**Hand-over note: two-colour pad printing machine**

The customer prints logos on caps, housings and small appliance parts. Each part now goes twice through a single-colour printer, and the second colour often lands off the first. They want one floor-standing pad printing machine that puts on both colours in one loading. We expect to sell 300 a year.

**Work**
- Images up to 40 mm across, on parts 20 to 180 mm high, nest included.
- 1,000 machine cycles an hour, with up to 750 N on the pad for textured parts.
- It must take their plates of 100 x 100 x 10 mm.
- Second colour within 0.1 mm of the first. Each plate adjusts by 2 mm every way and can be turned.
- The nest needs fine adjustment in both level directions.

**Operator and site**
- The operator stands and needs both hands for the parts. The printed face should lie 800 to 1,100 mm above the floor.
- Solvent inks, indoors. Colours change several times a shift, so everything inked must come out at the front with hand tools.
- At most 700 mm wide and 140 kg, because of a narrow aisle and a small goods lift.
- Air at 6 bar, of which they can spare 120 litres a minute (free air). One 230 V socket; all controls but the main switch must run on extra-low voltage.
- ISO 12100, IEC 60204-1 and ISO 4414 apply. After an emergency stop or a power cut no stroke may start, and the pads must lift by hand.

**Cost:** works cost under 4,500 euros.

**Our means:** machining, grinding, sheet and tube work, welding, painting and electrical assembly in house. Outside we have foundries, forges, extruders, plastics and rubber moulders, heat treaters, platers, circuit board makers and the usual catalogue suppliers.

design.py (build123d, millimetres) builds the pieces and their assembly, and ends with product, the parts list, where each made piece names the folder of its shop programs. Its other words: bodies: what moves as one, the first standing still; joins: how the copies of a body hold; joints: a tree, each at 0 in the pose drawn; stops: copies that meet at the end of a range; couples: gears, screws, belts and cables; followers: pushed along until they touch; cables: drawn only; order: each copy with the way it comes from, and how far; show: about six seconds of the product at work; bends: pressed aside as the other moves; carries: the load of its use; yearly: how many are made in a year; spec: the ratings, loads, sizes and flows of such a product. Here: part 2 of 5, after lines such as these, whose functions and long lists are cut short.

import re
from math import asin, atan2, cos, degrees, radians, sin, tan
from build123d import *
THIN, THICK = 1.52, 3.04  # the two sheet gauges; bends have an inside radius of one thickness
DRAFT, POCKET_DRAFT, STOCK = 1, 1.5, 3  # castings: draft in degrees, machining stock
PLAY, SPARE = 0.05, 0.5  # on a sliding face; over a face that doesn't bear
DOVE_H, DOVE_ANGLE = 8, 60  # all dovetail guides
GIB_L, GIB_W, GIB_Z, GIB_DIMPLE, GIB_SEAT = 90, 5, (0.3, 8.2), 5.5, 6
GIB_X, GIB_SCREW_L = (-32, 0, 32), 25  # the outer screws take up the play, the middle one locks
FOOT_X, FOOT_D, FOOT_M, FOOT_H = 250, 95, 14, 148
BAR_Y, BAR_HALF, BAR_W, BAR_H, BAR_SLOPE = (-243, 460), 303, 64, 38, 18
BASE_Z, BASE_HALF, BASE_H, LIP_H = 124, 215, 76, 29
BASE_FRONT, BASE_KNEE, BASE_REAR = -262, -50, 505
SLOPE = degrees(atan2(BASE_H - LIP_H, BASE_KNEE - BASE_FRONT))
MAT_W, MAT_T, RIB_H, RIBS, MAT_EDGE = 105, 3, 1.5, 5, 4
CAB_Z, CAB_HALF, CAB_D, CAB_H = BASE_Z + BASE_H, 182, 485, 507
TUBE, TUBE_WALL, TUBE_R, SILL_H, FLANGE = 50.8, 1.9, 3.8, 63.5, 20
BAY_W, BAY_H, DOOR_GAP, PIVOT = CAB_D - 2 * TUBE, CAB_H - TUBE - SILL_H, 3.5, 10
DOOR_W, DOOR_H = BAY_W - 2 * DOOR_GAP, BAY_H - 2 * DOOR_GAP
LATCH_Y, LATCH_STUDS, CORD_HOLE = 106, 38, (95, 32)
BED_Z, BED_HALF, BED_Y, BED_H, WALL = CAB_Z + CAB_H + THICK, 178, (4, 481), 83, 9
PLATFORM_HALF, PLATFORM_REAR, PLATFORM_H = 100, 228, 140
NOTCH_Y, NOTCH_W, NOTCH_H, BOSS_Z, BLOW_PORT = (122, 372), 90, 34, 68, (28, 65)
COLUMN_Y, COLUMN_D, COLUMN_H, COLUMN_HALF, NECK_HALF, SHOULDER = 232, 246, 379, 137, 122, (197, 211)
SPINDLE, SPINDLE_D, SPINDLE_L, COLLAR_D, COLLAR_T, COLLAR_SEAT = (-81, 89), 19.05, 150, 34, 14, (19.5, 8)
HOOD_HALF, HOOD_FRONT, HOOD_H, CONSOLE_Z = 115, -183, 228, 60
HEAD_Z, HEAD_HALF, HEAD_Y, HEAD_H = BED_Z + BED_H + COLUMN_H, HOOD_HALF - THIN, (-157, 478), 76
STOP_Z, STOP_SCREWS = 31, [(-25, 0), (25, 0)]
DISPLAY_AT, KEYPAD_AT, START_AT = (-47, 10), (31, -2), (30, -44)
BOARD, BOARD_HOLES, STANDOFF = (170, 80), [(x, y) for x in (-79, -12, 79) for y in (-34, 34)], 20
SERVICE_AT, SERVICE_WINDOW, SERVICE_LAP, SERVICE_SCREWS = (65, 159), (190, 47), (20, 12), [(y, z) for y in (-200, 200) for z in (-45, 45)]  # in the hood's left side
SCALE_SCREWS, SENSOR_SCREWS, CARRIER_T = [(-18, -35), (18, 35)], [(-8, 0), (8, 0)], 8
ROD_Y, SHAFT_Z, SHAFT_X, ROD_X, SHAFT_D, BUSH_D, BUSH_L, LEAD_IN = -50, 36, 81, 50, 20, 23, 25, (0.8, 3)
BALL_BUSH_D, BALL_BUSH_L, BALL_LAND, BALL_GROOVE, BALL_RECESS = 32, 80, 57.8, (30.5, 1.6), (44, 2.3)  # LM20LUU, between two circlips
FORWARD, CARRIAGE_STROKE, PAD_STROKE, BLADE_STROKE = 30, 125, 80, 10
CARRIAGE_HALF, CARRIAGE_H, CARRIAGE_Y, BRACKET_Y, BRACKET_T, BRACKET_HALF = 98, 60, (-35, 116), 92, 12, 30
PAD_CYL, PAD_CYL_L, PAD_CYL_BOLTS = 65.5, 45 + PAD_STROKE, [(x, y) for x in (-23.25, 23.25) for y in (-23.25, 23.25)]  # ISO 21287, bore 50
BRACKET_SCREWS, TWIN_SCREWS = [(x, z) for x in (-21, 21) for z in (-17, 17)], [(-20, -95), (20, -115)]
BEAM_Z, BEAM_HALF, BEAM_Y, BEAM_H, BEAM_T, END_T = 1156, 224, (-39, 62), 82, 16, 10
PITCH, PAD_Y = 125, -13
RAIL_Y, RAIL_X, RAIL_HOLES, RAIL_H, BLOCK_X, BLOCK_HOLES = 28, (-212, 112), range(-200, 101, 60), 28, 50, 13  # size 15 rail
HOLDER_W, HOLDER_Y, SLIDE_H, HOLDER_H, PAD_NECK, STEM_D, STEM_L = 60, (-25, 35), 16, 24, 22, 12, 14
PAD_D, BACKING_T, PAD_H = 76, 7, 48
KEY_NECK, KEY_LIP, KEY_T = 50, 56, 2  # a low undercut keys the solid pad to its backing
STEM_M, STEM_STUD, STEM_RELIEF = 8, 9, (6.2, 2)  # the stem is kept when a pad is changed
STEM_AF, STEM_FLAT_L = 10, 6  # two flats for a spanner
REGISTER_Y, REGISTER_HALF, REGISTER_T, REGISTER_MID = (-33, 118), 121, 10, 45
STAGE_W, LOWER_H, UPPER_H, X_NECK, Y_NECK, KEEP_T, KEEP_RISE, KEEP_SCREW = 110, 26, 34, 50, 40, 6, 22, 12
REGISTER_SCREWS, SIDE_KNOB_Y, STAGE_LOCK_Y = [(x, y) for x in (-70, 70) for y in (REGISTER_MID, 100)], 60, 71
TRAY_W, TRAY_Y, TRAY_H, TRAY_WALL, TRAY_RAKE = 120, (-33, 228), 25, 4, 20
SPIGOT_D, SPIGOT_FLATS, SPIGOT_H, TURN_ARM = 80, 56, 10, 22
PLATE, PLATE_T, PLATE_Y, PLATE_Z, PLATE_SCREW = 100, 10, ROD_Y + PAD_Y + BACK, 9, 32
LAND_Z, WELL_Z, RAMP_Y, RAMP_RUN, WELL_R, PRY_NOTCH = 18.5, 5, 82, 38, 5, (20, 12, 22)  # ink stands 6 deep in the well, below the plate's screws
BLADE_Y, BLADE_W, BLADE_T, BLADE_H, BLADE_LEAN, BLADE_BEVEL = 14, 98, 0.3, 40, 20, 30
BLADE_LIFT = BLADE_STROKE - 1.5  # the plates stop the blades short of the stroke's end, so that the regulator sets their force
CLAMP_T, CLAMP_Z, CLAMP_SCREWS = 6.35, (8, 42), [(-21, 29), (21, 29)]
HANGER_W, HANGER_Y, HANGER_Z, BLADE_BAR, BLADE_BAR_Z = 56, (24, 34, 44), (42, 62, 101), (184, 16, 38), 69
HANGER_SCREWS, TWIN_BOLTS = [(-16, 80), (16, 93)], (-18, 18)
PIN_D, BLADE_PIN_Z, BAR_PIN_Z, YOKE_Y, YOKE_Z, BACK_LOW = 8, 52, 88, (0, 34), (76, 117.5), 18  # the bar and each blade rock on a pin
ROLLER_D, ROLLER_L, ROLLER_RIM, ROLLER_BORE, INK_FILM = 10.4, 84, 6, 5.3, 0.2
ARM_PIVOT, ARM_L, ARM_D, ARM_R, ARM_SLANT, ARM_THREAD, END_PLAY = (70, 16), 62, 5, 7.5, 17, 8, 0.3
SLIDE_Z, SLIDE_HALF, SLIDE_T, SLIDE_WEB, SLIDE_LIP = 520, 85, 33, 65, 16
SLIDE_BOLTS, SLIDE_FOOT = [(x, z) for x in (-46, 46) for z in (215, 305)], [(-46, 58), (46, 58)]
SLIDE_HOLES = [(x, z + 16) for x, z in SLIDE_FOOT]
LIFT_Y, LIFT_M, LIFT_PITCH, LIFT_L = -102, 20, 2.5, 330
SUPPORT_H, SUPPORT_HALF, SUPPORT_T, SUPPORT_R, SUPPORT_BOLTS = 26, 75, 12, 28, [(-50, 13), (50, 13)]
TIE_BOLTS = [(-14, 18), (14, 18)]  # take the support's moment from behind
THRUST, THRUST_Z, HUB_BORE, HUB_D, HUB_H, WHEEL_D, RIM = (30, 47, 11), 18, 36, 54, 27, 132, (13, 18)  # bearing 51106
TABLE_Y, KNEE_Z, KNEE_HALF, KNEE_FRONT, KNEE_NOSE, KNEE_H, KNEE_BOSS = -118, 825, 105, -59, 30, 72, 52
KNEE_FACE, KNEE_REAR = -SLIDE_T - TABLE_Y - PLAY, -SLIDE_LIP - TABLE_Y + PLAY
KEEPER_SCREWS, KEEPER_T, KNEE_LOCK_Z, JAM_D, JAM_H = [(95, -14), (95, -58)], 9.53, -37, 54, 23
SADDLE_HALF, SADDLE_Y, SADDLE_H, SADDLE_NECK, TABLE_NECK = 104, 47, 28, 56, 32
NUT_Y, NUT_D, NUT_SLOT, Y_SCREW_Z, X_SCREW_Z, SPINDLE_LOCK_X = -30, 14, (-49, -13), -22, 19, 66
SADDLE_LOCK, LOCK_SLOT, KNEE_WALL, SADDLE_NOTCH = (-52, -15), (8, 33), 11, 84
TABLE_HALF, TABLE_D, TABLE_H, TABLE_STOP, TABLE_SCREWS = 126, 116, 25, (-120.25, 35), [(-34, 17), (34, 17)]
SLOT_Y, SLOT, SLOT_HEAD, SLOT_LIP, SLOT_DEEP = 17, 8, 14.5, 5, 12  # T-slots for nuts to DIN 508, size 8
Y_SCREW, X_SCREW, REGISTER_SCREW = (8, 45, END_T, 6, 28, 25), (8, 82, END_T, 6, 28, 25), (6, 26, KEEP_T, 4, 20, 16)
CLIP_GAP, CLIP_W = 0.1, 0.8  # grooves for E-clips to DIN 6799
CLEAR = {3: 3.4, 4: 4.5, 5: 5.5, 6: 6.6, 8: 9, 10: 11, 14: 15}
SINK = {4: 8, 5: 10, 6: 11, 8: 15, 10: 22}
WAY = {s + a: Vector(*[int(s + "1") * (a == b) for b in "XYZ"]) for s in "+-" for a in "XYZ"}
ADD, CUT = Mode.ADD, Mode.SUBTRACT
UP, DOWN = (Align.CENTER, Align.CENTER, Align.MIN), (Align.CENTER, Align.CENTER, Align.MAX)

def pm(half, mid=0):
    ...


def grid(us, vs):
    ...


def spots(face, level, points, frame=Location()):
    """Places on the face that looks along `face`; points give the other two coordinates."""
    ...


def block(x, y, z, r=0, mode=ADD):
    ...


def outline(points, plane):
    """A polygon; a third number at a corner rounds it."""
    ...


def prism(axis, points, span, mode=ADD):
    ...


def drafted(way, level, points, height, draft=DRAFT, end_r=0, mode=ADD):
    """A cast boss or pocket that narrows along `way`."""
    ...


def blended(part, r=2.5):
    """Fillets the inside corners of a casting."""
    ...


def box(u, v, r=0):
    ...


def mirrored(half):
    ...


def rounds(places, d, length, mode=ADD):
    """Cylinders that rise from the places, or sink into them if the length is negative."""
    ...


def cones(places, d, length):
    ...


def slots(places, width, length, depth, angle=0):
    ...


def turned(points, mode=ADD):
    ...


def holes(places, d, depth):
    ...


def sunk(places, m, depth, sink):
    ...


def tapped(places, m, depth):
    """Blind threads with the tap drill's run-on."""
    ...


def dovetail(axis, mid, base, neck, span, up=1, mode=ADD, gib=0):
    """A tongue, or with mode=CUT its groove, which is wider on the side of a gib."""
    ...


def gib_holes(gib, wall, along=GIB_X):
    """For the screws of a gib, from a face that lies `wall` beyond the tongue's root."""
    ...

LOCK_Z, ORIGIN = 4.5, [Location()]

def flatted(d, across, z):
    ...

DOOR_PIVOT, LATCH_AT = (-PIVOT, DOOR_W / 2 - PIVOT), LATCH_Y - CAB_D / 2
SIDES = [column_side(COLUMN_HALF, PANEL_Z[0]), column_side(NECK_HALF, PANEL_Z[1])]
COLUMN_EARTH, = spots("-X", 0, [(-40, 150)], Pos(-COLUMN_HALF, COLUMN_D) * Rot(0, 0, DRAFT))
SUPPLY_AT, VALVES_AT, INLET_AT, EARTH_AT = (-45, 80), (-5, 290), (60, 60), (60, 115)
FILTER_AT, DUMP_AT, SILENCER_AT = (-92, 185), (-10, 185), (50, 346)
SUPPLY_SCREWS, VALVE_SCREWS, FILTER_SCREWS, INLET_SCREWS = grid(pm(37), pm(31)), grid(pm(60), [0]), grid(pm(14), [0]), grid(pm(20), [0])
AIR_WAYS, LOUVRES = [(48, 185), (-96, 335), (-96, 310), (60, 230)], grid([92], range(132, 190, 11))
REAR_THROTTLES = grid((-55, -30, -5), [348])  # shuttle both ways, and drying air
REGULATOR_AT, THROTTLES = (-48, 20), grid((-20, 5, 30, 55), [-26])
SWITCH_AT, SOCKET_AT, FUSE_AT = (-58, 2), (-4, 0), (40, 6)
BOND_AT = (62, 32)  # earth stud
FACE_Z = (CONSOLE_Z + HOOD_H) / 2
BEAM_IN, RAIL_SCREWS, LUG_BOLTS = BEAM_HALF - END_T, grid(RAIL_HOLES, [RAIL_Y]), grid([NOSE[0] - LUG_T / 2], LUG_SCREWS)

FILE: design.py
def make_pad_holder():
    with BuildPart() as p:
        block(pm(HOLDER_W / 2), HOLDER_Y, (-HOLDER_H, 0))
        dovetail("Y", 0, 0, PAD_NECK, HOLDER_Y, -1, CUT)
        holes(spots("-Z", -HOLDER_H, [(0, 0)]), STEM_D, HOLDER_H)
        holes(spots("+X", HOLDER_W / 2, [(12, -LOCK_Z)]), 4, HOLDER_W / 2)
        holes(spots("-Y", HOLDER_Y[0], [(0, STEM_L / 2 - HOLDER_H)]), 6, -HOLDER_Y[0])
        tapped(spots("-Y", HOLDER_Y[0], [(-17, -14)]), 4, 10)
    return p.part


def make_pad_stem():
    r, neck, m = STEM_D / 2 - 0.02, STEM_RELIEF[0] / 2, STEM_M / 2
    with BuildPart() as p:
        turned([(0, STEM_L), (r - 0.5, STEM_L), (r, STEM_L - 0.5), (r, 0), (neck, 0), (neck, -STEM_RELIEF[1]), (m, -STEM_RELIEF[1]), (m, 1 - STEM_STUD), (m - 1, -STEM_STUD), (0, -STEM_STUD)])
        for side in (-1, 1):
            block((side * STEM_AF / 2, side * STEM_D), pm(STEM_D), (STEM_L - STEM_FLAT_L, STEM_L), mode=CUT)
    return p.part


# ---- Inking
LOWER_Y, UPPER_Y = (REGISTER_Y[0] + KEEP_T, REGISTER_Y[1]), (REGISTER_Y[0] + KEEP_T + 4, REGISTER_Y[1])
SIDE_KEEP_Z, FRONT_KEEP_Z = REGISTER_T / 2, LOWER_H - 5
LOWER_GIB, UPPER_GIBS = Pos(0, REGISTER_MID - X_NECK / 2) * Rot(0, 0, 180), {side: Pos(side * Y_NECK / 2, STAGE_LOCK_Y) * Rot(0, 0, -90 * side) for side in (-1, 1)}
TURN_SCREWS = grid(pm(TURN_ARM, REGISTER_MID), [UPPER_H - SPIGOT_H / 2])


def make_gib():  # lies along x against a tongue whose root is at y = 0; its screws stand in dimples
    low, high = GIB_Z
    with BuildPart() as p:
        prism("X", [(w + z / tan(radians(DOVE_ANGLE)), z) for w, z in ((0, low), (GIB_W, low), (GIB_W, high), (0, high))], pm(GIB_L / 2))
        rounds(spots("+Y", GIB_SEAT, grid(GIB_X, [LOCK_Z])), GIB_DIMPLE, GIB_W, CUT)
    return p.part


def make_register_bed():
    with BuildPart() as p:
        block(pm(REGISTER_HALF), REGISTER_Y, (0, REGISTER_T))
        dovetail("X", REGISTER_MID, REGISTER_T, X_NECK, pm(REGISTER_HALF - 2))
        holes(spots("-Z", 0, REGISTER_SCREWS), CLEAR[6], REGISTER_T)
        rounds(spots("+Z", 3.5, REGISTER_SCREWS), SINK[6], REGISTER_T + DOVE_H, CUT)
        for face in ("+X", "-X"):
            tapped(spots(face, WAY[face].X * REGISTER_HALF, grid(pm(KEEP_SCREW, SIDE_KNOB_Y), [SIDE_KEEP_Z])), 4, 10)
    return p.part


def make_lower_stage():
    half = STAGE_W / 2
    with BuildPart() as p:
        block(pm(half), LOWER_Y, (0, LOWER_H))
        dovetail("X", REGISTER_MID, 0, X_NECK, pm(half), mode=CUT, gib=-1)
        dovetail("Y", 0, LOWER_H, Y_NECK, (UPPER_Y[0], LOWER_Y[1]))
        tapped(spots("-Y", LOWER_Y[0], grid(pm(KEEP_SCREW), [FRONT_KEEP_Z])), 4, 10)
        gib_holes(LOWER_GIB, LOWER_GIB.position.Y - LOWER_Y[0])
        for face in ("+X", "-X"):
            tapped(spots(face, WAY[face].X * half, [(SIDE_KNOB_Y, SIDE_KEEP_Z + KEEP_RISE - REGISTER_T)]), 6, 22)
    return p.part


def make_upper_stage(side=1):  # its screws are on the outer side
    half = STAGE_W / 2
    with BuildPart() as p:
        block(pm(half), UPPER_Y, (0, UPPER_H))
        dovetail("Y", 0, 0, Y_NECK, UPPER_Y, mode=CUT, gib=side)
        holes(spots("+Z", UPPER_H, [(0, REGISTER_MID)]), SPIGOT_D + 2 * PLAY, SPIGOT_H + SPARE)
        tapped(spots("-Y", UPPER_Y[0], [(0, FRONT_KEEP_Z + KEEP_RISE - LOWER_H)]), 6, 22)
        holes(spots("+X" if side > 0 else "-X", side * half, TURN_SCREWS), 6, half - SPIGOT_FLATS / 2)
        gib_holes(UPPER_GIBS[side], half - Y_NECK / 2)
    return p.part


def make_left_upper_stage():
    return make_upper_stage(-1)


def make_keep_plate():
    with BuildPart() as p:
        block(pm(20), (-5, KEEP_RISE + 9), (0, KEEP_T))
        holes(spots("+Z", KEEP_T, grid(pm(KEEP_SCREW), [0])), CLEAR[4], KEEP_T)
        holes(spots("+Z", KEEP_T, [(0, KEEP_RISE)]), 6.2, KEEP_T)
    return p.part


def feed_screw(m, length, journal, groove, knob, knob_l):
    r, neck, clip = m / 2, groove / 2, -journal - CLIP_GAP
    with BuildPart() as p:
        turned([(0, knob_l), (knob / 2 - 1.5, knob_l), (knob / 2, knob_l - 1.5), (knob / 2, 1), (knob / 2 - 1, 0), (r, 0), (r, clip), (neck, clip),
                (neck, clip - CLIP_W), (r, clip - CLIP_W), (r, 1 - length), (r - 1, -length), (0, -length)])
    return p.part


def make_register_screw():
    return feed_screw(*REGISTER_SCREW)


def make_tray(ramp=True):  # the spigot lets it be turned into register
    (front, rear), inner, mouth, fall = TRAY_Y, pm(TRAY_W / 2 - TRAY_WALL), PLATE_Y - PLATE / 2 - 1, Vector(0, RAMP_RUN, WELL_Z - LAND_Z)
    edge, (wide, under, behind) = PLATE_Y + PLATE / 2, PRY_NOTCH
    with BuildPart() as p:
        block(pm(TRAY_W / 2), TRAY_Y, (0, TRAY_H))
        prism("X", [(rear, 0), (rear, TRAY_RAKE), (rear - TRAY_RAKE / tan(radians(DOVE_ANGLE)), 0)], pm(TRAY_W / 2), CUT)
        add(Pos(0, REGISTER_MID) * Rot(0, 0, 90) * flatted(SPIGOT_D, SPIGOT_FLATS, (-SPIGOT_H, 0)))
        block(inner, (mouth, rear - 14), (LAND_Z, TRAY_H), WELL_R, CUT)
        block(inner, (RAMP_Y + RAMP_RUN, rear - 14), (WELL_Z, TRAY_H), WELL_R, CUT)  # ink well
        if ramp:
            extrude(outline(box(inner, (RAMP_Y, RAMP_Y + 2 * RAMP_RUN), WELL_R), Plane.XY.offset(LAND_Z)), fall.length, dir=fall.normalized(), mode=CUT)
        block(pm(PLATE / 2 + SPARE), (mouth, edge), (PLATE_Z, TRAY_H), WELL_R, CUT)
        block(pm(wide / 2), (edge - under, edge + behind), (WELL_Z, TRAY_H), WELL_R, CUT)  # lets a finger or blade under the plate
        holes(spots("-Y", front, grid(pm(PLATE_SCREW), [PLATE_Z + PLATE_T / 2])), 5, 13)
    return p.part


def make_plate():  # the image is etched for each job
    with BuildPart() as p:
        block(pm(PLATE / 2), pm(PLATE / 2), (0, PLATE_T), 6)
    return p.part


def make_blade():
    with BuildPart() as p:
        prism("X", [(0, 0), (BLADE_H, 0), (BLADE_H, BLADE_T), (BLADE_T / tan(radians(BLADE_BEVEL)), BLADE_T)], pm(BLADE_W / 2))
        holes(spots("-Z", 0, CLAMP_SCREWS), CLEAR[4], BLADE_T)
    return p.part


def make_blade_clamp(low=CLAMP_Z[0]):
    high, half = CLAMP_Z[1], BLADE_W / 2
    with BuildPart() as p:
        prism("Y", mirrored([(half, low), (half, high - 8, 5), (half - 28, high, 30)]), (0, CLAMP_T))
        holes(spots("-Y", 0, CLAMP_SCREWS), CLEAR[4], CLAMP_T)
    return p.part


def make_blade_back():  # short, so that the ink roller runs close behind the blade
    return make_blade_clamp(BACK_LOW)


LEAN, BAR_FACES = Rot(-BLADE_LEAN, 0, 0), (HANGER_Y[0] - BLADE_BAR[1], HANGER_Y[0])
BAR_TOP, YOKE_BOLTS = BLADE_BAR_Z + BLADE_BAR[2], grid(TWIN_BOLTS, [sum(BAR_FACES) / 2])


def make_blade_holder():
    toe, heel = [tuple((LEAN * Pos(0, CLAMP_T, z)).position)[1:] for z in (BACK_LOW + 2, CLAMP_Z[1] - 6)]
    front, rear, top, (y, z) = HANGER_Y[0] + PLAY, HANGER_Y[1] - PLAY, HANGER_Z[1] - SPARE, ARM_PIVOT
    with BuildPart() as p:
        prism("X", [toe, (y + 7, z - 7, 5), (y + 7, z + 7, 5), (rear, 30, 9), (rear, top), (front, top), (front, 38, 9), heel], pm(HANGER_W / 2))
        tapped(spots("-Y", CLAMP_T, CLAMP_SCREWS, LEAN), 4, 10)
        holes(spots("-Y", front, [(0, BLADE_PIN_Z)]), PIN_D, rear - front)
        holes(spots("+X", HANGER_W / 2, [ARM_PIVOT]), ARM_D + 0.2, HANGER_W)
    return p.part


def make_hanger():
    (front, middle, rear), (low, step, top) = HANGER_Y, HANGER_Z
    with BuildPart() as p:
        prism("X", [(front, step), (middle, step), (middle, low), (rear, low), (rear, top), (front, top)], pm(HANGER_W / 2))
        tapped(spots("-Y", front, HANGER_SCREWS), 5, 12)
        holes(spots("-Y", middle, [(0, BLADE_PIN_Z)]), 6, rear - middle)
    return p.part


def make_blade_bar():  # a balance beam: both blades get the same force
    length, thick, _ = BLADE_BAR
    with BuildPart() as p:
        block(pm(length / 2), BAR_FACES, (BLADE_BAR_Z, BAR_TOP))
        for x in pm(PITCH / 2):
            holes(spots("+Y", HANGER_Y[0], HANGER_SCREWS, Pos(x, 0)), CLEAR[5], thick)
        holes(spots("+Y", HANGER_Y[0], [(0, BAR_PIN_Z)]), PIN_D, thick)
    return p.part


def make_blade_yoke():
    (front, rear), roof = YOKE_Y, BAR_TOP + SPARE
    with BuildPart() as p:
        block(pm(HANGER_W / 2), YOKE_Y, YOKE_Z)
        block(pm(HANGER_W / 2), (BAR_FACES[0] - PLAY, BAR_FACES[1] + PLAY), (YOKE_Z[0], roof), mode=CUT)
        holes(spots("-Y", front, [(0, BAR_PIN_Z)]), 6, rear - front)
        holes(spots("-Y", front, [(0, BAR_PIN_Z)]), PIN_D, BAR_FACES[0] - front)
        sunk(spots("-Z", roof, YOKE_BOLTS), 5, YOKE_Z[1] - roof, 5)
    return p.part


NUT_SEATS = [(-HANGER_W / 2 - END_PLAY, 0), (-ROLLER_L / 2 - END_PLAY, -ARM_L)]

ARM_CORNER = ROLLER_L / 2 + END_PLAY + ARM_R * tan(radians(45 + ARM_SLANT / 2))
ARM_ENDS = [(x + 1 - ARM_THREAD, y) for x, y in NUT_SEATS]


def make_roller_arm():  # one leg turns in the blade holder, the other is the roller's axle
    with BuildPart() as p:
        with BuildLine():
            FilletPolyline(ARM_ENDS[0], (ARM_CORNER - ARM_L * tan(radians(ARM_SLANT)), 0), (ARM_CORNER, -ARM_L), ARM_ENDS[1], radius=ARM_R)
        with BuildSketch(Plane.YZ.offset(ARM_ENDS[0][0])):
            Circle(ARM_D / 2)
        sweep()
    return p.part


def make_ink_roller():  # dips into the well; its rims roll beside the image and keep it a film of ink clear of the etch
    r, end = ROLLER_D / 2, ROLLER_L / 2
    half = [(ROLLER_BORE / 2, end), (r, end), (r, end - ROLLER_RIM), (r - INK_FILM, end - ROLLER_RIM - 1)]
    with BuildPart() as p:
        turned(half + [(u, -v) for u, v in reversed(half)])
    return p.part


def arm_angle(z):
    """The arm's fall when the roller's rims stand z above the blade's edge."""
    return degrees(asin((ARM_PIVOT[1] - z - ROLLER_D / 2) / ARM_L))


REGISTER_Z = BED_Z + PLATFORM_H
TRAY_Z = REGISTER_Z + REGISTER_T + LOWER_H + UPPER_H
INK_Z = TRAY_Z + PLATE_Z + PLATE_T

# ---- Table
def make_slide_plate():
    with BuildPart() as p:
        prism("Z", mirrored([(SLIDE_HALF, -SLIDE_T), (SLIDE_HALF, -SLIDE_LIP), (SLIDE_WEB, -SLIDE_LIP), (SLIDE_WEB, 0)]), (0, REGISTER_Z - SPARE - SLIDE_Z))
        sunk(spots("-Y", -SLIDE_T, SLIDE_BOLTS), 8, SLIDE_T, 12)
        sunk(spots("-Y", -SLIDE_T, SLIDE_FOOT), 6, SLIDE_T, 10)
        tapped(spots("-Y", -SLIDE_T, SLIDE_HOLES), 5, 12)
        tapped(spots("-Y", -SLIDE_T, SUPPORT_BOLTS), 8, 18)
        sunk(spots("+Y", 0, TIE_BOLTS), 8, SLIDE_T, 10)
    return p.part


SUPPORT_REAR = -SLIDE_T - LIFT_Y


def make_support():
    r, web = SUPPORT_R, SUPPORT_REAR - SUPPORT_T
    with BuildPart() as p:
        prism("Z", mirrored([(r, 0), (r, web, 8), (SUPPORT_HALF, web), (SUPPORT_HALF, SUPPORT_REAR)]), (0, SUPPORT_H))
        rounds(ORIGIN, 2 * r, SUPPORT_H)
        holes(spots("+Z", SUPPORT_H, [(0, 0)]), THRUST[0], SUPPORT_H)
        holes(spots("+Z", SUPPORT_H, [(0, 0)]), THRUST[1], SUPPORT_H - THRUST_Z)
        holes(spots("+Y", SUPPORT_REAR, SUPPORT_BOLTS), CLEAR[8], SUPPORT_T)
        tapped(spots("+Y", SUPPORT_REAR, TIE_BOLTS), 8, 15)
    return p.part


HUB_Z, NUT_TAIL, NUT_BORE, NUT_THREAD = THRUST_Z + THRUST[2], 5, 21, 35
RING_D, RING_Z = 28.6, (-1.75, -0.15)  # groove for a circlip to DIN 471
WHEEL_SCREW_Z, NUT_FLAT, NUT_FLAT_W = HUB_H - 6, 16.5, 8  # the wheel's set screw bears on a flat of the nut


def make_lift_nut():
    r, hub, top = THRUST[0] / 2 - 0.02, HUB_BORE / 2 - 0.02, HUB_Z + 1 + HUB_H
    with BuildPart() as p:
        turned([(0, -NUT_TAIL), (r - 0.5, -NUT_TAIL), (r, 0.5 - NUT_TAIL), (r, HUB_Z), (hub, HUB_Z), (hub, top), (0, top)])
        turned(box((RING_D / 2, r), RING_Z), CUT)
        block((-HUB_BORE, -NUT_FLAT), pm(hub), pm(NUT_FLAT_W / 2, HUB_Z + 1 + WHEEL_SCREW_Z), mode=CUT)
        holes(spots("+Z", top, [(0, 0)]), LIFT_M, NUT_THREAD)
        holes(spots("+Z", top - NUT_THREAD, [(0, 0)]), NUT_BORE, top)
    return p.part


def cast_handwheel():
    r, (wide, high) = WHEEL_D / 2, RIM
    lean = high * tan(radians(3))
    with BuildPart() as p:
        turned([(r, 0), (r - lean, high, 4), (r - wide + lean, high, 4), (r - wide, 0)])
        cones(ORIGIN, HUB_D, HUB_H + STOCK + 2)
        for angle in (0, 120, 240):
            with BuildPart() as spoke:
                prism("X", mirrored([(8, 0), (7, 12, 3)]), (0, r - wide / 2))
            add(Rot(0, 0, angle) * spoke.part)
    return Pos(0, 0, -2) * blended(p.part)


def make_handwheel():
    with BuildPart() as p:
        add(cast_handwheel())
        rounds(ORIGIN, WHEEL_D + 2, HUB_H, Mode.INTERSECT)
        holes(spots("+Z", HUB_H, [(0, 0)]), HUB_BORE, HUB_H)
        holes(spots("-X", -HUB_D / 2, [(0, WHEEL_SCREW_Z)]), 5, HUB_D / 2)
    return p.part


def make_jam_collar():
    with BuildPart() as p:
        rounds(ORIGIN, JAM_D, JAM_H)
        chamfer(p.edges().filter_by(GeomType.CIRCLE), 1)
        rounds(ORIGIN, LIFT_M, JAM_H, CUT)
        holes(spots("+X", JAM_D / 2, [(0, JAM_H / 2)]), 6, 9)  # for a hook spanner
    return p.part


def cast_knee():
    top, half, front, rear, lift = DOVE_H + STOCK, KNEE_HALF, KNEE_FRONT - STOCK, KNEE_REAR + STOCK + 1, LIFT_Y - TABLE_Y
    with BuildPart() as p:
        drafted("-Z", STOCK, [(half, front, 5), (half, rear, 5), (SLIDE_HALF - 4, rear, 3), (SLIDE_HALF - 4, KNEE_FACE + 4, 3), (4 - SLIDE_HALF, KNEE_FACE + 4, 3),
                              (4 - SLIDE_HALF, rear, 3), (-half, rear, 5), (-half, front, 5)], KNEE_H + STOCK)
        drafted("+Z", -KNEE_H, box(pm(half - KNEE_WALL), (KNEE_FRONT + 10, KNEE_FACE - KNEE_WALL), 8), KNEE_H - KNEE_WALL, POCKET_DRAFT, 4, CUT)
        prism("X", [(front, -KNEE_NOSE), (front + 12, -KNEE_NOSE, 5), (lift, -KNEE_H), (front, -KNEE_H)], pm(half), CUT)
        drafted("-Z", -10, box(pm(18), (KNEE_FRONT + 2, lift), 4), 24)
        cones(spots("-Z", -10, [(0, lift)]), 44, KNEE_BOSS + STOCK - 10)
        drafted("+Z", STOCK, box(pm(SADDLE_NECK / 2 + 8), (-SADDLE_Y - 3, 66), 4), top - STOCK)
    return blended(p.part)


KNEE_NOZZLE = (30, -18)


def make_knee():
    lift = LIFT_Y - TABLE_Y
    with BuildPart() as p:
        add(cast_knee())
        block(pm(KNEE_HALF + 1), (KNEE_FRONT, KNEE_REAR), (-KNEE_H, 0), mode=Mode.INTERSECT)
        block(pm(SLIDE_HALF + PLAY), (KNEE_FACE, KNEE_REAR), (-KNEE_H, 0), mode=CUT)
        dovetail("Y", 0, 0, SADDLE_NECK, (-SADDLE_Y, 63))
        block(pm(10), NUT_SLOT, (Y_SCREW_Z - 7.5, DOVE_H), 5, CUT)
        slots(spots("+Z", 0, [SADDLE_LOCK]), *LOCK_SLOT, KNEE_WALL, 90)
        rounds(spots("-Z", -KNEE_BOSS, [(0, lift)]), 46, STOCK, CUT)
        tapped(spots("-Z", -KNEE_BOSS, [(0, lift)]), LIFT_M, 26)
        holes(spots("-Y", KNEE_FRONT, [(0, Y_SCREW_Z)]), 8.2, END_T)
        tapped(spots("+Y", KNEE_REAR, mirrored(KEEPER_SCREWS)), 6, 13)
        holes(spots("+X", KNEE_HALF, [((KNEE_FACE + KNEE_REAR) / 2, KNEE_LOCK_Z)]), 6, KNEE_HALF - SLIDE_HALF)
        holes(spots("-X", -KNEE_HALF, [KNEE_NOZZLE]), 10, 16)
    return p.part


def make_keeper():
    with BuildPart() as p:
        prism("Y", box((SLIDE_WEB + 1, KNEE_HALF - 1), (-KNEE_H, 0), 2), (0, KEEPER_T))
        holes(spots("-Y", 0, KEEPER_SCREWS), CLEAR[6], KEEPER_T)
    return p.part


SADDLE_GIB, TABLE_GIB = Pos(SADDLE_NECK / 2, 0) * Rot(0, 0, -90), Pos(0, TABLE_NECK / 2)


def make_saddle():
    with BuildPart() as p:
        block(pm(SADDLE_HALF), pm(SADDLE_Y), (0, SADDLE_H))
        dovetail("Y", 0, 0, SADDLE_NECK, pm(SADDLE_Y), mode=CUT, gib=1)
        for y in GIB_X[::2]:  # notches bring the gib screws within a drill's reach
            block((SADDLE_NOTCH, 2 * SADDLE_HALF), pm(9, y), (0, 2 * LOCK_Z), 5, CUT)
        gib_holes(SADDLE_GIB, SADDLE_NOTCH - SADDLE_NECK / 2, GIB_X[::2])
        dovetail("X", 0, SADDLE_H, TABLE_NECK, pm(SADDLE_HALF))
        holes(spots("+Z", SADDLE_H, [(0, NUT_Y)]), NUT_D, SADDLE_H)
        tapped(spots("-Z", 0, [SADDLE_LOCK]), 6, 12)
        tapped(spots("+X", SADDLE_HALF, [(0, X_SCREW_Z)]), 8, 74)
        holes(spots("-Y", -SADDLE_Y, [(SPINDLE_LOCK_X, X_SCREW_Z)]), 6, SADDLE_Y)
    return p.part


def make_feed_nut():
    with BuildPart() as p:
        rounds(spots("+Z", -7, [(0, 0)]), NUT_D - 0.03, 6 + SADDLE_H - Y_SCREW_Z)
        holes(spots("-Y", -NUT_D / 2, [(0, 0)]), 8, NUT_D)
    return p.part


def make_cross_screw():
    return feed_screw(*Y_SCREW)


def make_table_screw():
    return feed_screw(*X_SCREW)


def make_table():
    span = (-TABLE_HALF, TABLE_HALF - END_T)
    with BuildPart() as p:
        block(span, pm(TABLE_D / 2), (0, TABLE_H))
        dovetail("X", 0, 0, TABLE_NECK, span, mode=CUT, gib=1)
        gib_holes(TABLE_GIB, (TABLE_D - TABLE_NECK) / 2, GIB_X[::2])
        for y in pm(SLOT_Y):
            block(span, pm(SLOT / 2, y), (TABLE_H - SLOT_DEEP, TABLE_H), mode=CUT)
            block(span, pm(SLOT_HEAD / 2, y), (TABLE_H - SLOT_DEEP, TABLE_H - SLOT_LIP), mode=CUT)
        tapped(spots("+X", span[1], TABLE_SCREWS), 5, 13)
        tapped(spots("-Z", 0, [TABLE_STOP]), 5, 10)
        holes(spots("-Y", -TABLE_D / 2, [(0, LOCK_Z)]), 5, TABLE_D / 2)
        holes(spots("-Y", -TABLE_D / 2, [(0, LOCK_Z)]), CLEAR[5], 25)
    return p.part


def make_table_end():
    low = X_SCREW_Z - SADDLE_H
    with BuildPart() as p:
        prism("X", mirrored([(16, low - 11, 6), (16, 0, 5), (TABLE_D / 2, 0), (TABLE_D / 2, TABLE_H)]), (0, END_T))
        sunk(spots("+X", END_T, TABLE_SCREWS), 5, END_T, 5)
        holes(spots("+X", END_T, [(0, low)]), 8.2, END_T)
    return p.part


# ---- Bought parts: outsides and mounting faces
def hexagon(af, z):
    with BuildSketch(Plane.XY.offset(z[0])) as sketch:
        RegularPolygon(af / 2, 6, major_radius=False)
    return extrude(sketch.sketch, z[1] - z[0], mode=Mode.PRIVATE)


def steps(*rows):
    """A round part from rows of diameter, from, to."""
    for d, low, high in rows:
        rounds(spots("+Z", low, [(0, 0)]), d, high - low)


def ring(bore, *rows):
    with BuildPart() as p:
        steps(*rows)
        if bore:
            Cylinder(bore / 2, 1000, mode=CUT)
    return p.part


def countersink(m):
    return [(0, 0), (1.12 * m, 0), (0, -1.12 * m)]


def standard(name):
    """Screws, nuts, washers and clinch parts by their designation."""
    kind, size = name.split()
    m, *rest = [float(v) for v in re.findall(r"[\d.]+", size)]
    length, key = rest[0] if rest else 0, {3: 2.5, 4: 3, 5: 4, 6: 5, 8: 6, 10: 8}.get(m)
    with BuildPart() as p:
        if kind in ("ISO4762", "ISO7380", "ISO4026", "ISO4017", "ISO10642", "ROD"):
            lead = min(0.6, 0.12 * m)
            turned([(0, 0), (m / 2, 0), (m / 2, lead - length), (m / 2 - lead, -length), (0, -length)])
        if kind == "ISO4762":
            steps(({3: 5.5, 4: 7, 5: 8.5, 6: 10, 8: 13, 10: 16}[m], 0, m))
            add(hexagon(key, (m / 2, m)), mode=CUT)
        elif kind == "ISO7380":
            turned([(0, 0), (0.95 * m, 0), (0.86 * m, 0.22 * m), (0.39 * m, 0.55 * m), (0, 0.55 * m)])
            add(hexagon(0.6 * m, (0.2 * m, m)), mode=CUT)
        elif kind == "ISO4017":
            add(hexagon(1.6 * m, (0, 0.7 * m)))
        elif kind == "ISO10642":
            turned(countersink(m))
            add(hexagon(2, (-1.1, 0)), mode=CUT)
        elif kind == "TAPPING":
            turned([(0, -length), (0.4, -length), (m / 2, 0.8 * m - length), (m / 2, 0), (4, 0), (4, 2), (2.6, 3.5), (0, 3.5)])
        elif kind == "ISO4026":
            add(hexagon(m / 2, (-m / 2, 0)), mode=CUT)
        elif kind in ("ISO4032", "ISO4035", "ISO7040"):
            af, high = {6: (10, 3), 8: (13, 4), 10: (16, 5), 14: (21, 7)}[m] if kind == "ISO4035" else {3: (5.5, 2.4), 4: (7, 3.2), 5: (8, 6.2), 14: (21, 12.8)}[m]
            add(hexagon(af, (0, high)))
            rounds(ORIGIN, m, high, CUT)
        elif kind in ("ISO7089", "DIN6798"):
            add(ring(*{3: (3.2, (7, 0, 0.5)), 4: (4.3, (8, 0, 0.5)), 14: (15, (28, 0, 2.5))}[m]))
        elif kind == "CLINCH":
            add(ring(m, *{4: [(5.4, -0.9, 0), (7.9, 0, 2)], 5: [(6.4, -0.9, 0), (8.7, 0, 2)], 6: [(8.7, -0.9, 0), (11, 0, 4)]}[m]))
        elif kind in ("STUD", "STANDOFF"):
            add(ring(m, (4.2, 0, length)) if kind == "STANDOFF" else ring(0, (m, 0, length)))
        elif kind == "DIN6799":
            add(ring(m, ({4: 9, 6: 12}[m], 0, 0.7)))
            block((0, m * 2), pm(0.42 * m), (0, 0.7), mode=CUT)
    return p.part


def make_foot():
    with BuildPart() as p:
        turned([(0, 0), (FOOT_D / 2, 0), (FOOT_D / 2, 10, 2), (12, 28), (10, 40), (FOOT_M / 2, 42), (FOOT_M / 2, FOOT_H, 4), (0, FOOT_H)])
    return p.part


def make_pedal_base():
    with BuildPart() as p:
        block(pm(33), (-62, 62), (0, 3), 6)
        add(Pos(0, -64) * ring(5, (18, 0, 3)))
        block(pm(24), (-20, 52), (3, 18))
        block(pm(24), (42, 52), (18, 29))
        rounds(spots("+X", -30, [(47, 25)]), 4, 60)
        rounds(spots("+Y", 52, [(0, 11)]), 11, 12)
    return p.part


def make_pedal():
    with BuildPart() as p:
        prism("X", [(-56, 8), (54, 8), (54, 36, 4), (-8, 36, 60), (-56, 24, 6)], pm(30))
        prism("X", [(-53, 8), (54, 8), (54, 33), (-8, 33), (-53, 21)], pm(27), CUT)
        holes(spots("+X", 30, [(47, 25)]), 4.2, 60)
        for y in range(2, 40, 8):
            block(pm(22), pm(1.5, y), (36, 37))
    return p.part


CAM_Z = -FLANGE - THICK - SPARE


def make_latch_housing():
    with BuildPart() as p:
        block(pm(15), pm(44), (0, 3), 2)
        block(pm(10.8), pm(29.8), (-16, 0), 1)
        rounds(spots("-Z", 0, grid([0], pm(LATCH_STUDS))), 4, 8)
        holes(spots("+Z", 3, [(0, 0)]), 8.1, 19)
    return p.part


def make_latch_handle():
    with BuildPart() as p:
        block(pm(6), pm(34), (3.1, 7), 3)
        steps((8, CAM_Z, 3.1), (14, CAM_Z, -16.1))
        block(pm(4), pm(4), (CAM_Z - 2.8, CAM_Z))
        holes(spots("-Z", CAM_Z - 2.8, [(0, 0)]), 4, 9)
    return p.part


def make_latch_cam():
    with BuildPart() as p:
        block((-46, 9), pm(8), (CAM_Z - 3, CAM_Z), 4)
        block(pm(4.05), pm(4.05), (CAM_Z - 2.8, CAM_Z), mode=CUT)
        holes(spots("+Z", CAM_Z, [(0, 0)]), CLEAR[4], 3)
    return p.part


ELBOW, ELBOW_D, ELBOW_REACH = {5: (4, 8, 13), 9.73: (6, 13, 14)}, 12.8, 21  # by port: thread length, spanner size, height of the tube


def round_cylinder(bore, stroke, cap, cap_l, nose, nose_l, rod, start, end, port):
    rear = -stroke - 3 * cap_l - 12
    with BuildPart() as p:
        steps((nose, 0, nose_l), (cap, -cap_l, 0), (bore + 1.5, rear + cap_l, -cap_l), (cap, rear, rear + cap_l))
        rounds(spots("-Z", -cap_l, [(0, 0)]), bore, -rear - 2 * cap_l, CUT)
        holes(spots("+Z", nose_l, [(0, 0)]), rod + 0.1, nose_l + cap_l)
        holes(spots("+Y", cap / 2, grid([0], (-cap_l / 2, rear + cap_l / 2))), port, ELBOW[port][0] + 1)
        prism("X", mirrored([(0.4 * cap, rear), (0.4 * cap, rear - cap - bore / 8 + 2, 0.39 * cap)]), pm(0.3 * cap))  # pivot eye, unused
        for z in (-cap_l / 2, rear + cap_l / 2):
            block(pm(cap / 2), (cap / 2 - SPARE, cap), pm(cap_l / 2, z), mode=CUT)
    return p.part


def round_ports(size):
    return spots("+Y", size[2] / 2 - SPARE, grid([0], (-size[3] / 2, -size[1] - 2.5 * size[3] - 12)))


def round_piston(bore, stroke, cap, cap_l, nose, nose_l, rod, start, end, port):
    return ring(0, (bore - 0.1, -stroke - 2 * cap_l - 12, -stroke - cap_l), (rod, -stroke - cap_l, end))


def make_end_switch(bore):  # the clip's tips, which spring round the barrel, are left off
    r = bore / 2 + 0.75
    with BuildPart() as p:
        add(ring(2 * r, (2 * r + 1.2, -4, 4)))
        block((0, bore), pm(bore), pm(4), mode=CUT)
        block((-r - 6, -r), pm(3), pm(12))
    return p.part


def make_damper(m, pitch, length, stroke, rod):
    with BuildPart() as p:
        steps((m - 1.3 * pitch, -3, 0), (m, -length, -3))
        holes(ORIGIN, rod + 0.1, 2 * stroke)
        block(pm(m / 2), pm(0.6), (-length, 1.5 - length), mode=CUT)  # for a screwdriver
    return p.part


def make_damper_rod(m, pitch, length, stroke, rod):
    return ring(0, (rod, -stroke, stroke))


def make_ball_bush():
    (root, wide), land = BALL_GROOVE, BALL_LAND / 2
    with BuildPart() as p:
        add(ring(SHAFT_D, (BALL_BUSH_D - 0.02, *pm(BALL_BUSH_L / 2))))
        for z in pm(land + wide / 2):
            turned(box((root / 2, BALL_BUSH_D), pm(wide / 2, z)), CUT)
    return p.part


def pad_key(top):
    return [(KEY_NECK / 2, top), (KEY_NECK / 2, top - KEY_T), (KEY_LIP / 2, top - KEY_T), (KEY_LIP / 2, top - 2 * KEY_T), (0, top - 2 * KEY_T)]


def make_backing():  # the pad is sold poured on it
    with BuildPart() as p:
        turned([(0, 0), (PAD_D / 2 - 1, 0), (PAD_D / 2, -1), (PAD_D / 2, -BACKING_T), *pad_key(-BACKING_T)])
        holes(ORIGIN, STEM_M, BACKING_T + 2 * KEY_T)
    return p.part


def make_pad():
    r = PAD_D / 2
    with BuildPart() as p:
        with BuildSketch(Plane.XZ):
            with BuildLine():
                Polyline((0, -PAD_H), (0, 0), (r, 0), (r - 0.5, -5), (r - 4, -7), (r - 8, -33))
                TangentArc((0, -PAD_H), (r - 8, -33), tangent=(1, 0))
            make_face()
        revolve(axis=Axis.Z)
        turned([(0, 0), *pad_key(0)], CUT)
    return p.part


def make_roller_washer():  # keeps the roller off the arm's bend
    return ring(5.3, (9, 0, 1))


def make_bar_pin():
    with BuildPart() as p:
        steps((6, -11, -2.6), (4.6, -2.6, 0), (PIN_D - 0.03, 0, 25), (13, 25, 30.5))
        add(hexagon(4, (27.2, 30.5)), mode=CUT)
    return p.part


def make_blade_screw():
    with BuildPart() as p:
        steps((6, -9, -2), (4.6, -2, 0), (PIN_D - 0.03, 0, 10), (18, 10, 22))
        chamfer(p.edges().sort_by(Axis.Z)[-1], 1)
    return p.part


PAD_PORTS = spots("+Y", PAD_CYL / 2, grid([0], (8.2, PAD_CYL_L - 8.2)))


def make_pad_cylinder():
    with BuildPart() as p:
        block(pm(PAD_CYL / 2), pm(PAD_CYL / 2), (0, PAD_CYL_L), 6.5)
        rounds(spots("+Z", 16, [(0, 0)]), 50, PAD_STROKE + 13, CUT)
        rounds(ORIGIN, 16.1, 16, CUT)
        holes(spots("-Z", 0, PAD_CYL_BOLTS), 8, 16)
        holes(PAD_PORTS, 9.73, 6.5)
        block((-PAD_CYL / 2, 5 - PAD_CYL / 2), pm(2.5), (16, PAD_CYL_L), mode=CUT)  # sensor groove
    return p.part


def make_pad_piston():
    with BuildPart() as p:
        steps((16, -8, PAD_STROKE + 16), (49.9, PAD_STROKE + 16, PAD_STROKE + 29))
        holes(spots("-Z", -8, [(0, 0)]), 10, 16)
    return p.part

TWIN_Z, TWIN_Y = INK_Z + BLADE_LIFT + YOKE_Z[1] - HEAD_Z - SHAFT_Z, BRACKET_Y - 12
TWIN_PORTS = spots("+X", 31, grid([TWIN_Y], (TWIN_Z + 25, TWIN_Z + 68)))


def make_blade_cylinder():
    with BuildPart() as p:
        block(pm(31), pm(12, TWIN_Y), (TWIN_Z + 12, TWIN_Z + 88), 2)
        holes(spots("-Z", TWIN_Z + 12, grid(pm(14), [TWIN_Y - 4])), 10.1, 50)
        holes(spots("-Z", TWIN_Z + 48, grid(pm(14), [TWIN_Y - 4])), 13, BLADE_STROKE + 4)
        holes(spots("+Y", BRACKET_Y, TWIN_SCREWS), 5, 9)
        holes(TWIN_PORTS, 5, 5)
    return p.part


def make_blade_piston():
    with BuildPart() as p:
        block(pm(30), pm(11, TWIN_Y), (TWIN_Z, TWIN_Z + 10), 2)
        rounds(spots("+Z", TWIN_Z + 10, grid(pm(14), [TWIN_Y - 4])), 10, 50)
        rounds(spots("+Z", TWIN_Z + 48 + BLADE_STROKE, grid(pm(14), [TWIN_Y - 4])), 12.9, 4)
        holes(spots("-Z", TWIN_Z, grid(TWIN_BOLTS, [TWIN_Y])), 5, 9)
    return p.part


def make_elbow(port):
    thread, spanner, high = ELBOW[port]
    with BuildPart() as p:
        steps((port, -thread, 0), (spanner, 0, 4), (ELBOW_D, 4, high + ELBOW_D / 2))
        rounds(spots("+X", 0, [(0, high)]), ELBOW_D - 1, ELBOW_REACH)
    return p.part


def make_lifting_regulator():  # an elbow with a regulator in its head
    with BuildPart() as p:
        add(make_elbow(9.73))
        steps((15, 20, 42))
    return p.part


def rail_section(grow):
    return [(RAIL_Y + u, -BEAM_T - v) for u, v in mirrored([(7.5 + grow, 0), (7.5 + grow, 7), (6 + grow, 9), (6 + grow, 10), (7.5 + grow, 12), (7.5 + grow, 15 + grow)])]

def make_guide_rail():
    with BuildPart() as p:
        prism("X", rail_section(0), RAIL_X)
        holes(spots("+Z", -BEAM_T, RAIL_SCREWS), 5, 8)
    return p.part


def make_rail_block():
    with BuildPart() as p:
        block(pm(30.5), pm(17, RAIL_Y), (-BEAM_T - RAIL_H, -BEAM_T - 4.3))
        prism("X", rail_section(PLAY), pm(31), CUT)
        holes(spots("-Z", -BEAM_T - RAIL_H, grid(pm(BLOCK_HOLES), pm(BLOCK_HOLES, RAIL_Y))), 4, 5)
    return p.part


def make_knob(m, length, d, high):
    with BuildPart() as p:
        turned([(0, -length), (0.39 * m, -length), (m / 2, 0.6 - length), (m / 2, 0), (m + 1, 0), (m + 1, high / 3), (d / 2, high / 3), (d / 2, high, 2), (0, high)])
        with Locations((0, 0, high / 3)), PolarLocations(d / 2 + 1, 12):
            Cylinder(1.8, high, align=UP, mode=CUT)
    return p.part


def make_lever():
    with BuildPart() as p:
        turned([(0, -45), (1.95, -45), (2.5, -44.4), (2.5, 0), (6.5, 0), (6.5, 18, 2), (0, 18)])
        prism("X", [(0, 9), (0, 17), (-37, 23, 2), (-38, 18, 2)], pm(4))
    return p.part


def make_sensor():
    with BuildPart() as p:
        block((-17, 0), pm(13), pm(9), 1)
        holes(spots("-X", -17, SENSOR_SCREWS), CLEAR[3], 17)
        holes(spots("-X", -17, SENSOR_SCREWS), 6, 7)
    return p.part


def make_top_sensor():
    with BuildPart() as p:
        block((-PAD_CYL / 2, 5 - PAD_CYL / 2), pm(2.5), (PAD_CYL_L - 34, PAD_CYL_L - 10))
    return p.part


def make_stop_body():
    with BuildPart() as p:
        steps((29.5, 0, 11), (22, -34, 0))
        holes(spots("+Z", 11, [(0, 0)]), 18.2, 6)
    return p.part


def make_stop_head():
    with BuildPart() as p:
        turned([(0, 10), (9, 10), (9, 17), (19, 17), (19, 32, 5), (11, 32), (10, 30), (0, 30)])
    return p.part


def make_display():
    with BuildPart() as p:
        block(pm(27), pm(14), (0, 2), 3)
        block(pm(23), pm(10), (1, 2), 1, CUT)
        block(pm(22.8), pm(10.8), (-9, 0), 1)
    return p.part


def make_keypad():
    with BuildPart() as p:
        block(pm(34), pm(27), (0, 1), 2)
        for x, y in grid((-22, 0, 22), (-17.5, 0, 17.5)):
            block(pm(9.5, x), pm(7.5, y), (1, 2), 2)
        block(pm(10), pm(1.5), (-4, 0))
    return p.part


def make_start_key():
    with BuildPart() as p:
        block(pm(21), pm(13), (0, 2), 2)
        block(pm(5), pm(1.5), (-4, 0))
    return p.part


def unit(size, depth, screws, m, deep):
    """A boxed unit that stands on z = 0 and is screwed from below."""
    block(pm(size[0] / 2), pm(size[1] / 2), (0, depth), 1)
    holes(spots("-Z", 0, screws), m, deep)


def make_supply():
    with BuildPart() as p:
        unit((99, 82), 30, SUPPLY_SCREWS, 3, 3)  # a screw may go 2 in
        block((32.5, 50), pm(41), (14, 30), mode=CUT)
    return p.part


# Stations, and the height of the pilot check plate under a valve. With the coils off, the three 5/3 valves vent both ports:
# carriage and shuttle stop and can be pushed aside, and the blades stay where they are. The pads' plate checks the rod side only:
# it keeps the beam up, while the cap side vents, so that the pads press no longer and can be lifted by hand
STATIONS = {"carriage": 0, "pads": 15, "shuttle": 0, "blades": 15, "drying": 0}
VALVE_X, VALVE_PORT_Z = range(-40, 41, 20), [65 + plate for plate in STATIONS.values()]


def make_valves():
    with BuildPart() as p:
        unit((132, 60), 22, VALVE_SCREWS, 4, 10)
        for x, top in zip(VALVE_X, VALVE_PORT_Z):
            block(pm(9, x), pm(30), (22, top - 16))
            block(pm(9, x), (-75, 36), (top - 43, top - 16), 1)
            rounds(spots("+Z", top, grid([x], pm(9.5))), 12, -16)
    return p.part


def make_dump_valve():  # vents the whole machine when the emergency stop or the mains cuts its coil, and fills it slowly again
    with BuildPart() as p:
        unit((40, 40), 40, FILTER_SCREWS, 4, 10)
        block(pm(11), (-55, -20), (5, 35))  # coil
        rounds(spots("+Y", 20, [(0, 20)]), 16, 30)  # silencer
        rounds(spots("+X", -30, [(0, 20)]), 14, 60)
    return p.part


def make_filter():
    with BuildPart() as p:
        unit((40, 40), 40, FILTER_SCREWS, 4, 10)
        rounds(spots("+Y", 20, [(0, 20)]), 34, 75)  # bowl
        rounds(spots("-Y", -20, [(0, 20)]), 30, 38)  # knob
        rounds(spots("+Z", 40, [(0, 0)]), 40, 20)  # gauge
        rounds(spots("+X", -36, [(0, 20)]), 14, 72)
    return p.part


def make_inlet():
    with BuildPart() as p:
        block(pm(25), pm(12), (0, 3), 5)
        block(pm(13.5), pm(9.8), (-20, 0), 1)
        block(pm(12), pm(8), (-14, 3), 2, CUT)
        holes(spots("+Z", 3, INLET_SCREWS), CLEAR[3], 3)
        for place in spots("+Z", 3, INLET_SCREWS):
            add(place * revolve(outline(countersink(3), Plane.XZ), Axis.Z, mode=Mode.PRIVATE), mode=CUT)
        for x, y in ((-7, 2), (0, -2), (7, 2)):
            block(pm(1, x), pm(2, y), (-27, 0))
    return p.part


HOSE_STEM = [(10, -10, 0), (4.5, -20, -10)]  # thread, and barbed tail
TAP, = spots("+Y", 6.5, [(55, 13)])


def make_blow_valve():
    with BuildPart() as p:
        block(pm(11), pm(11), (0, 24), 1)
        steps(*HOSE_STEM)
        rounds(spots("+X", 11, [(0, 13)]), 13, BLOW_PATH[0][0] - 11)
        holes([TAP], 5.1, 9)
    return p.part


def make_blow_tap():
    with BuildPart() as p:
        steps((5, -9, 12))
        block(pm(11), pm(2), (10, 18), 1.5)
    return p.part


def hose(points):
    """A jointed hose: ball segments along its path."""
    path = Edge.make_spline([Vector(c) for c in points[1:]])
    count = round(path.length / 14)
    knuckles = [Vector(points[0])] + [path @ (i / count) for i in range(count + 1)]
    with BuildPart() as p:
        for i, (a, b) in enumerate(zip(knuckles, knuckles[1:])):
            with Locations(Plane(a, z_dir=b - a)):
                Cone(7.5, 4.5, (b - a).length + 1.5 * (i < count), align=UP)
    return p.part, Plane(b, z_dir=b - a).location


BLOW_PATH = [(64, 0, 13), (78, 0, 13), (104, -10, 13), (128, -10, 16), (120, 18, 22), (80, 42, 29), (36, 42, 34), (27, 18, 35), (55, -10, 36), (84, -24, 37)]
# The drying hose reaches over the table to the print, and is parked in a loop beside the knee
DRY_PATH = [(0, 0, 0), (0, 0, 10), (2, 0, 45), (34, 6, 76), (66, 14, 46), (38, 20, 14), (0, 18, 12), (-45, 6, 14), (-70, 12, 19), (-78, 30, 22)]


def make_nozzle():
    with BuildPart() as p:
        turned([(1.5, 0), (8, 0), (8, 9), (3.5, 28), (1.5, 28)])
    return p.part


def make_dry_hose():
    with BuildPart() as p:
        add(hose(DRY_PATH)[0])
        steps(*HOSE_STEM)
    return p.part


def make_circlip(root=RING_D):
    with BuildPart() as p:
        add(ring(root, (root + 7.4, -1.7, -0.2)))
        block((0, root), pm(2), (-2, 0), mode=CUT)
    return p.part


def make_plug():
    with BuildPart() as p:
        steps((19, 2, 14), (14, 14, 32))
        rounds(ORIGIN, 16, 8.5, CUT)
    return p.part


def make_grommet():
    return ring(10, (18, -2, 0), (14, 0, THIN), (18, THIN, THIN + 2))


def make_snap_bush():
    with BuildPart() as p:
        turned([(5.5, 1.6), (8.4, 1.6), (8.4, 0), (6.9, 0), (6.9, -3.3), (7.5, -3.3), (6.5, -10), (5.5, -10)])
        for angle in (0, 90):
            with Locations(Rot(0, 0, angle)):
                Box(20, 2, 10, align=DOWN, mode=CUT)
    return p.part


def make_strain_relief():
    with BuildPart() as p:
        turned([(0, 0), (4.9, 0), (4.9, -2.1), (5.5, -2.1), (4.1, -8.4), (0, -8.4)])
        block(pm(6), pm(4.4), (-9, 0), mode=Mode.INTERSECT)
        block(pm(6), pm(0.15), (-9, 0), mode=CUT)
        add(flatted(13, 11.4, (0, 5.6)))
        Cylinder(2.5, 20, mode=CUT)
    return p.part


LUG_END, WIRE_IN = (18.3, 0, 2), 10


def make_ring_terminal():
    with BuildPart() as p:
        steps((8.5, 0, 0.8))
        block((0, 9), pm(1.5), (0, 0.8))
        rounds(spots("+X", LUG_END[0], [LUG_END[1:]]), 4.9, -10.5)
        holes(spots("+X", LUG_END[0], [LUG_END[1:]]), 3.2, WIRE_IN)
        rounds(ORIGIN, 4.3, 0.8, CUT)
    return p.part


TUBE_CLIP_X, TUBE_CLIP_Y, TUBE_CLIP_DROP, DUCT_X, DUCT_Y, DUCT = -246.5, (300, -50), 7, -82, (-100, 230), 25


def make_tube_clip():
    with BuildPart() as p:
        block(pm(10), pm(10), (-2, 0), 2)
        block(pm(8), pm(5), (-12, 0))
        holes(spots("+Y", 5, grid(pm(3.5), [-TUBE_CLIP_DROP])), 6, 10)
    return p.part


def make_duct():
    with BuildPart() as p:
        block(pm(DUCT / 2), DUCT_Y, (-DUCT, 0))
        block(pm(DUCT / 2 - 1.5), DUCT_Y, (1.5 - DUCT, -1.5), mode=CUT)
    return p.part


# ---- Where things stand
def at(frame, face, level, points=((0, 0),)):
    return spots(face, level, points, frame)


def each(frames, face, level, points=((0, 0),)):
    return [c for frame in frames for c in spots(face, level, points, frame)]


def moved(frames, by):
    return [frame * by for frame in frames]


BASE, CABINET, BED, HEAD = [Pos(0, 0, z) for z in (BASE_Z, CAB_Z, BED_Z, HEAD_Z)]
RAMP = BASE * Pos(0, BASE_FRONT, LIP_H) * Rot(SLOPE, 0, 0)
PEDAL = RAMP * Pos(158, 160, MAT_T + RIB_H)
FEET = grid(pm(FOOT_X), BAR_Y)
DOOR = CABINET * Pos(CAB_HALF, CAB_D / 2, SILL_H + BAY_H / 2)
LATCH, = at(DOOR, "+X", 0, [(LATCH_AT, 0)])
PIVOTS = at(DOOR, "-Z", DOOR_H / 2 - THIN, [DOOR_PIVOT]) + at(DOOR, "+Z", THIN - DOOR_H / 2, [DOOR_PIVOT])
COLUMN = BED * Pos(0, COLUMN_Y, BED_H)
POWER, AIR = [COLUMN * side for side in SIDES]
COVER = COLUMN * Pos(0, COLUMN_D)
SUPPLY, VALVES = at(COVER, "-Y", 0, [SUPPLY_AT, VALVES_AT])
FILTER, DUMP, SILENCER, INLET = at(COVER, "+Y", THIN, [FILTER_AT, DUMP_AT, SILENCER_AT, INLET_AT])
EARTHS = at(COVER, "+Y", THIN, [EARTH_AT]) + each([POWER, AIR], "+X", THIN, [BOND_AT])
EARTH_SEATS = each(EARTHS, "-Z", -THIN - 0.5) + at(COLUMN * COLUMN_EARTH, "-Z", -10.5)
LUGS = moved(EARTH_SEATS, Pos(0, 0, 3.2) * Rot(0, 0, 180)) + [EARTH_SEATS[0] * Pos(0, 0, 7.2)]
GROMMETS = at(COVER, "+Y", 0, AIR_WAYS)
SWITCH, SOCKET_FRAME, FUSE = at(POWER, "+X", THIN, [SWITCH_AT, SOCKET_AT, FUSE_AT])
REGULATOR, *NEEDLES = at(AIR, "+X", THIN, [REGULATOR_AT] + THROTTLES) + at(COVER, "+Y", THIN, REAR_THROTTLES)
TAPE, = at(POWER, "+X", 0, [SPINDLE])
BLOWER, = at(BED, "+X", BED_HALF - 0.95, [BLOW_PORT])
FACE, SERVICE = HEAD * Pos(0, HOOD_FRONT, FACE_Z), HEAD * Pos(-HOOD_HALF, *SERVICE_AT)
DISPLAY, KEYPAD, START = at(FACE, "-Y", THIN, [DISPLAY_AT, KEYPAD_AT, START_AT])
PCB, = at(FACE, "+Y", THIN + STANDOFF)
STOP_PLATE = HEAD * Pos(0, HEAD_Y[0], STOP_Z)
STOP, = at(STOP_PLATE, "-Y", -THIN)
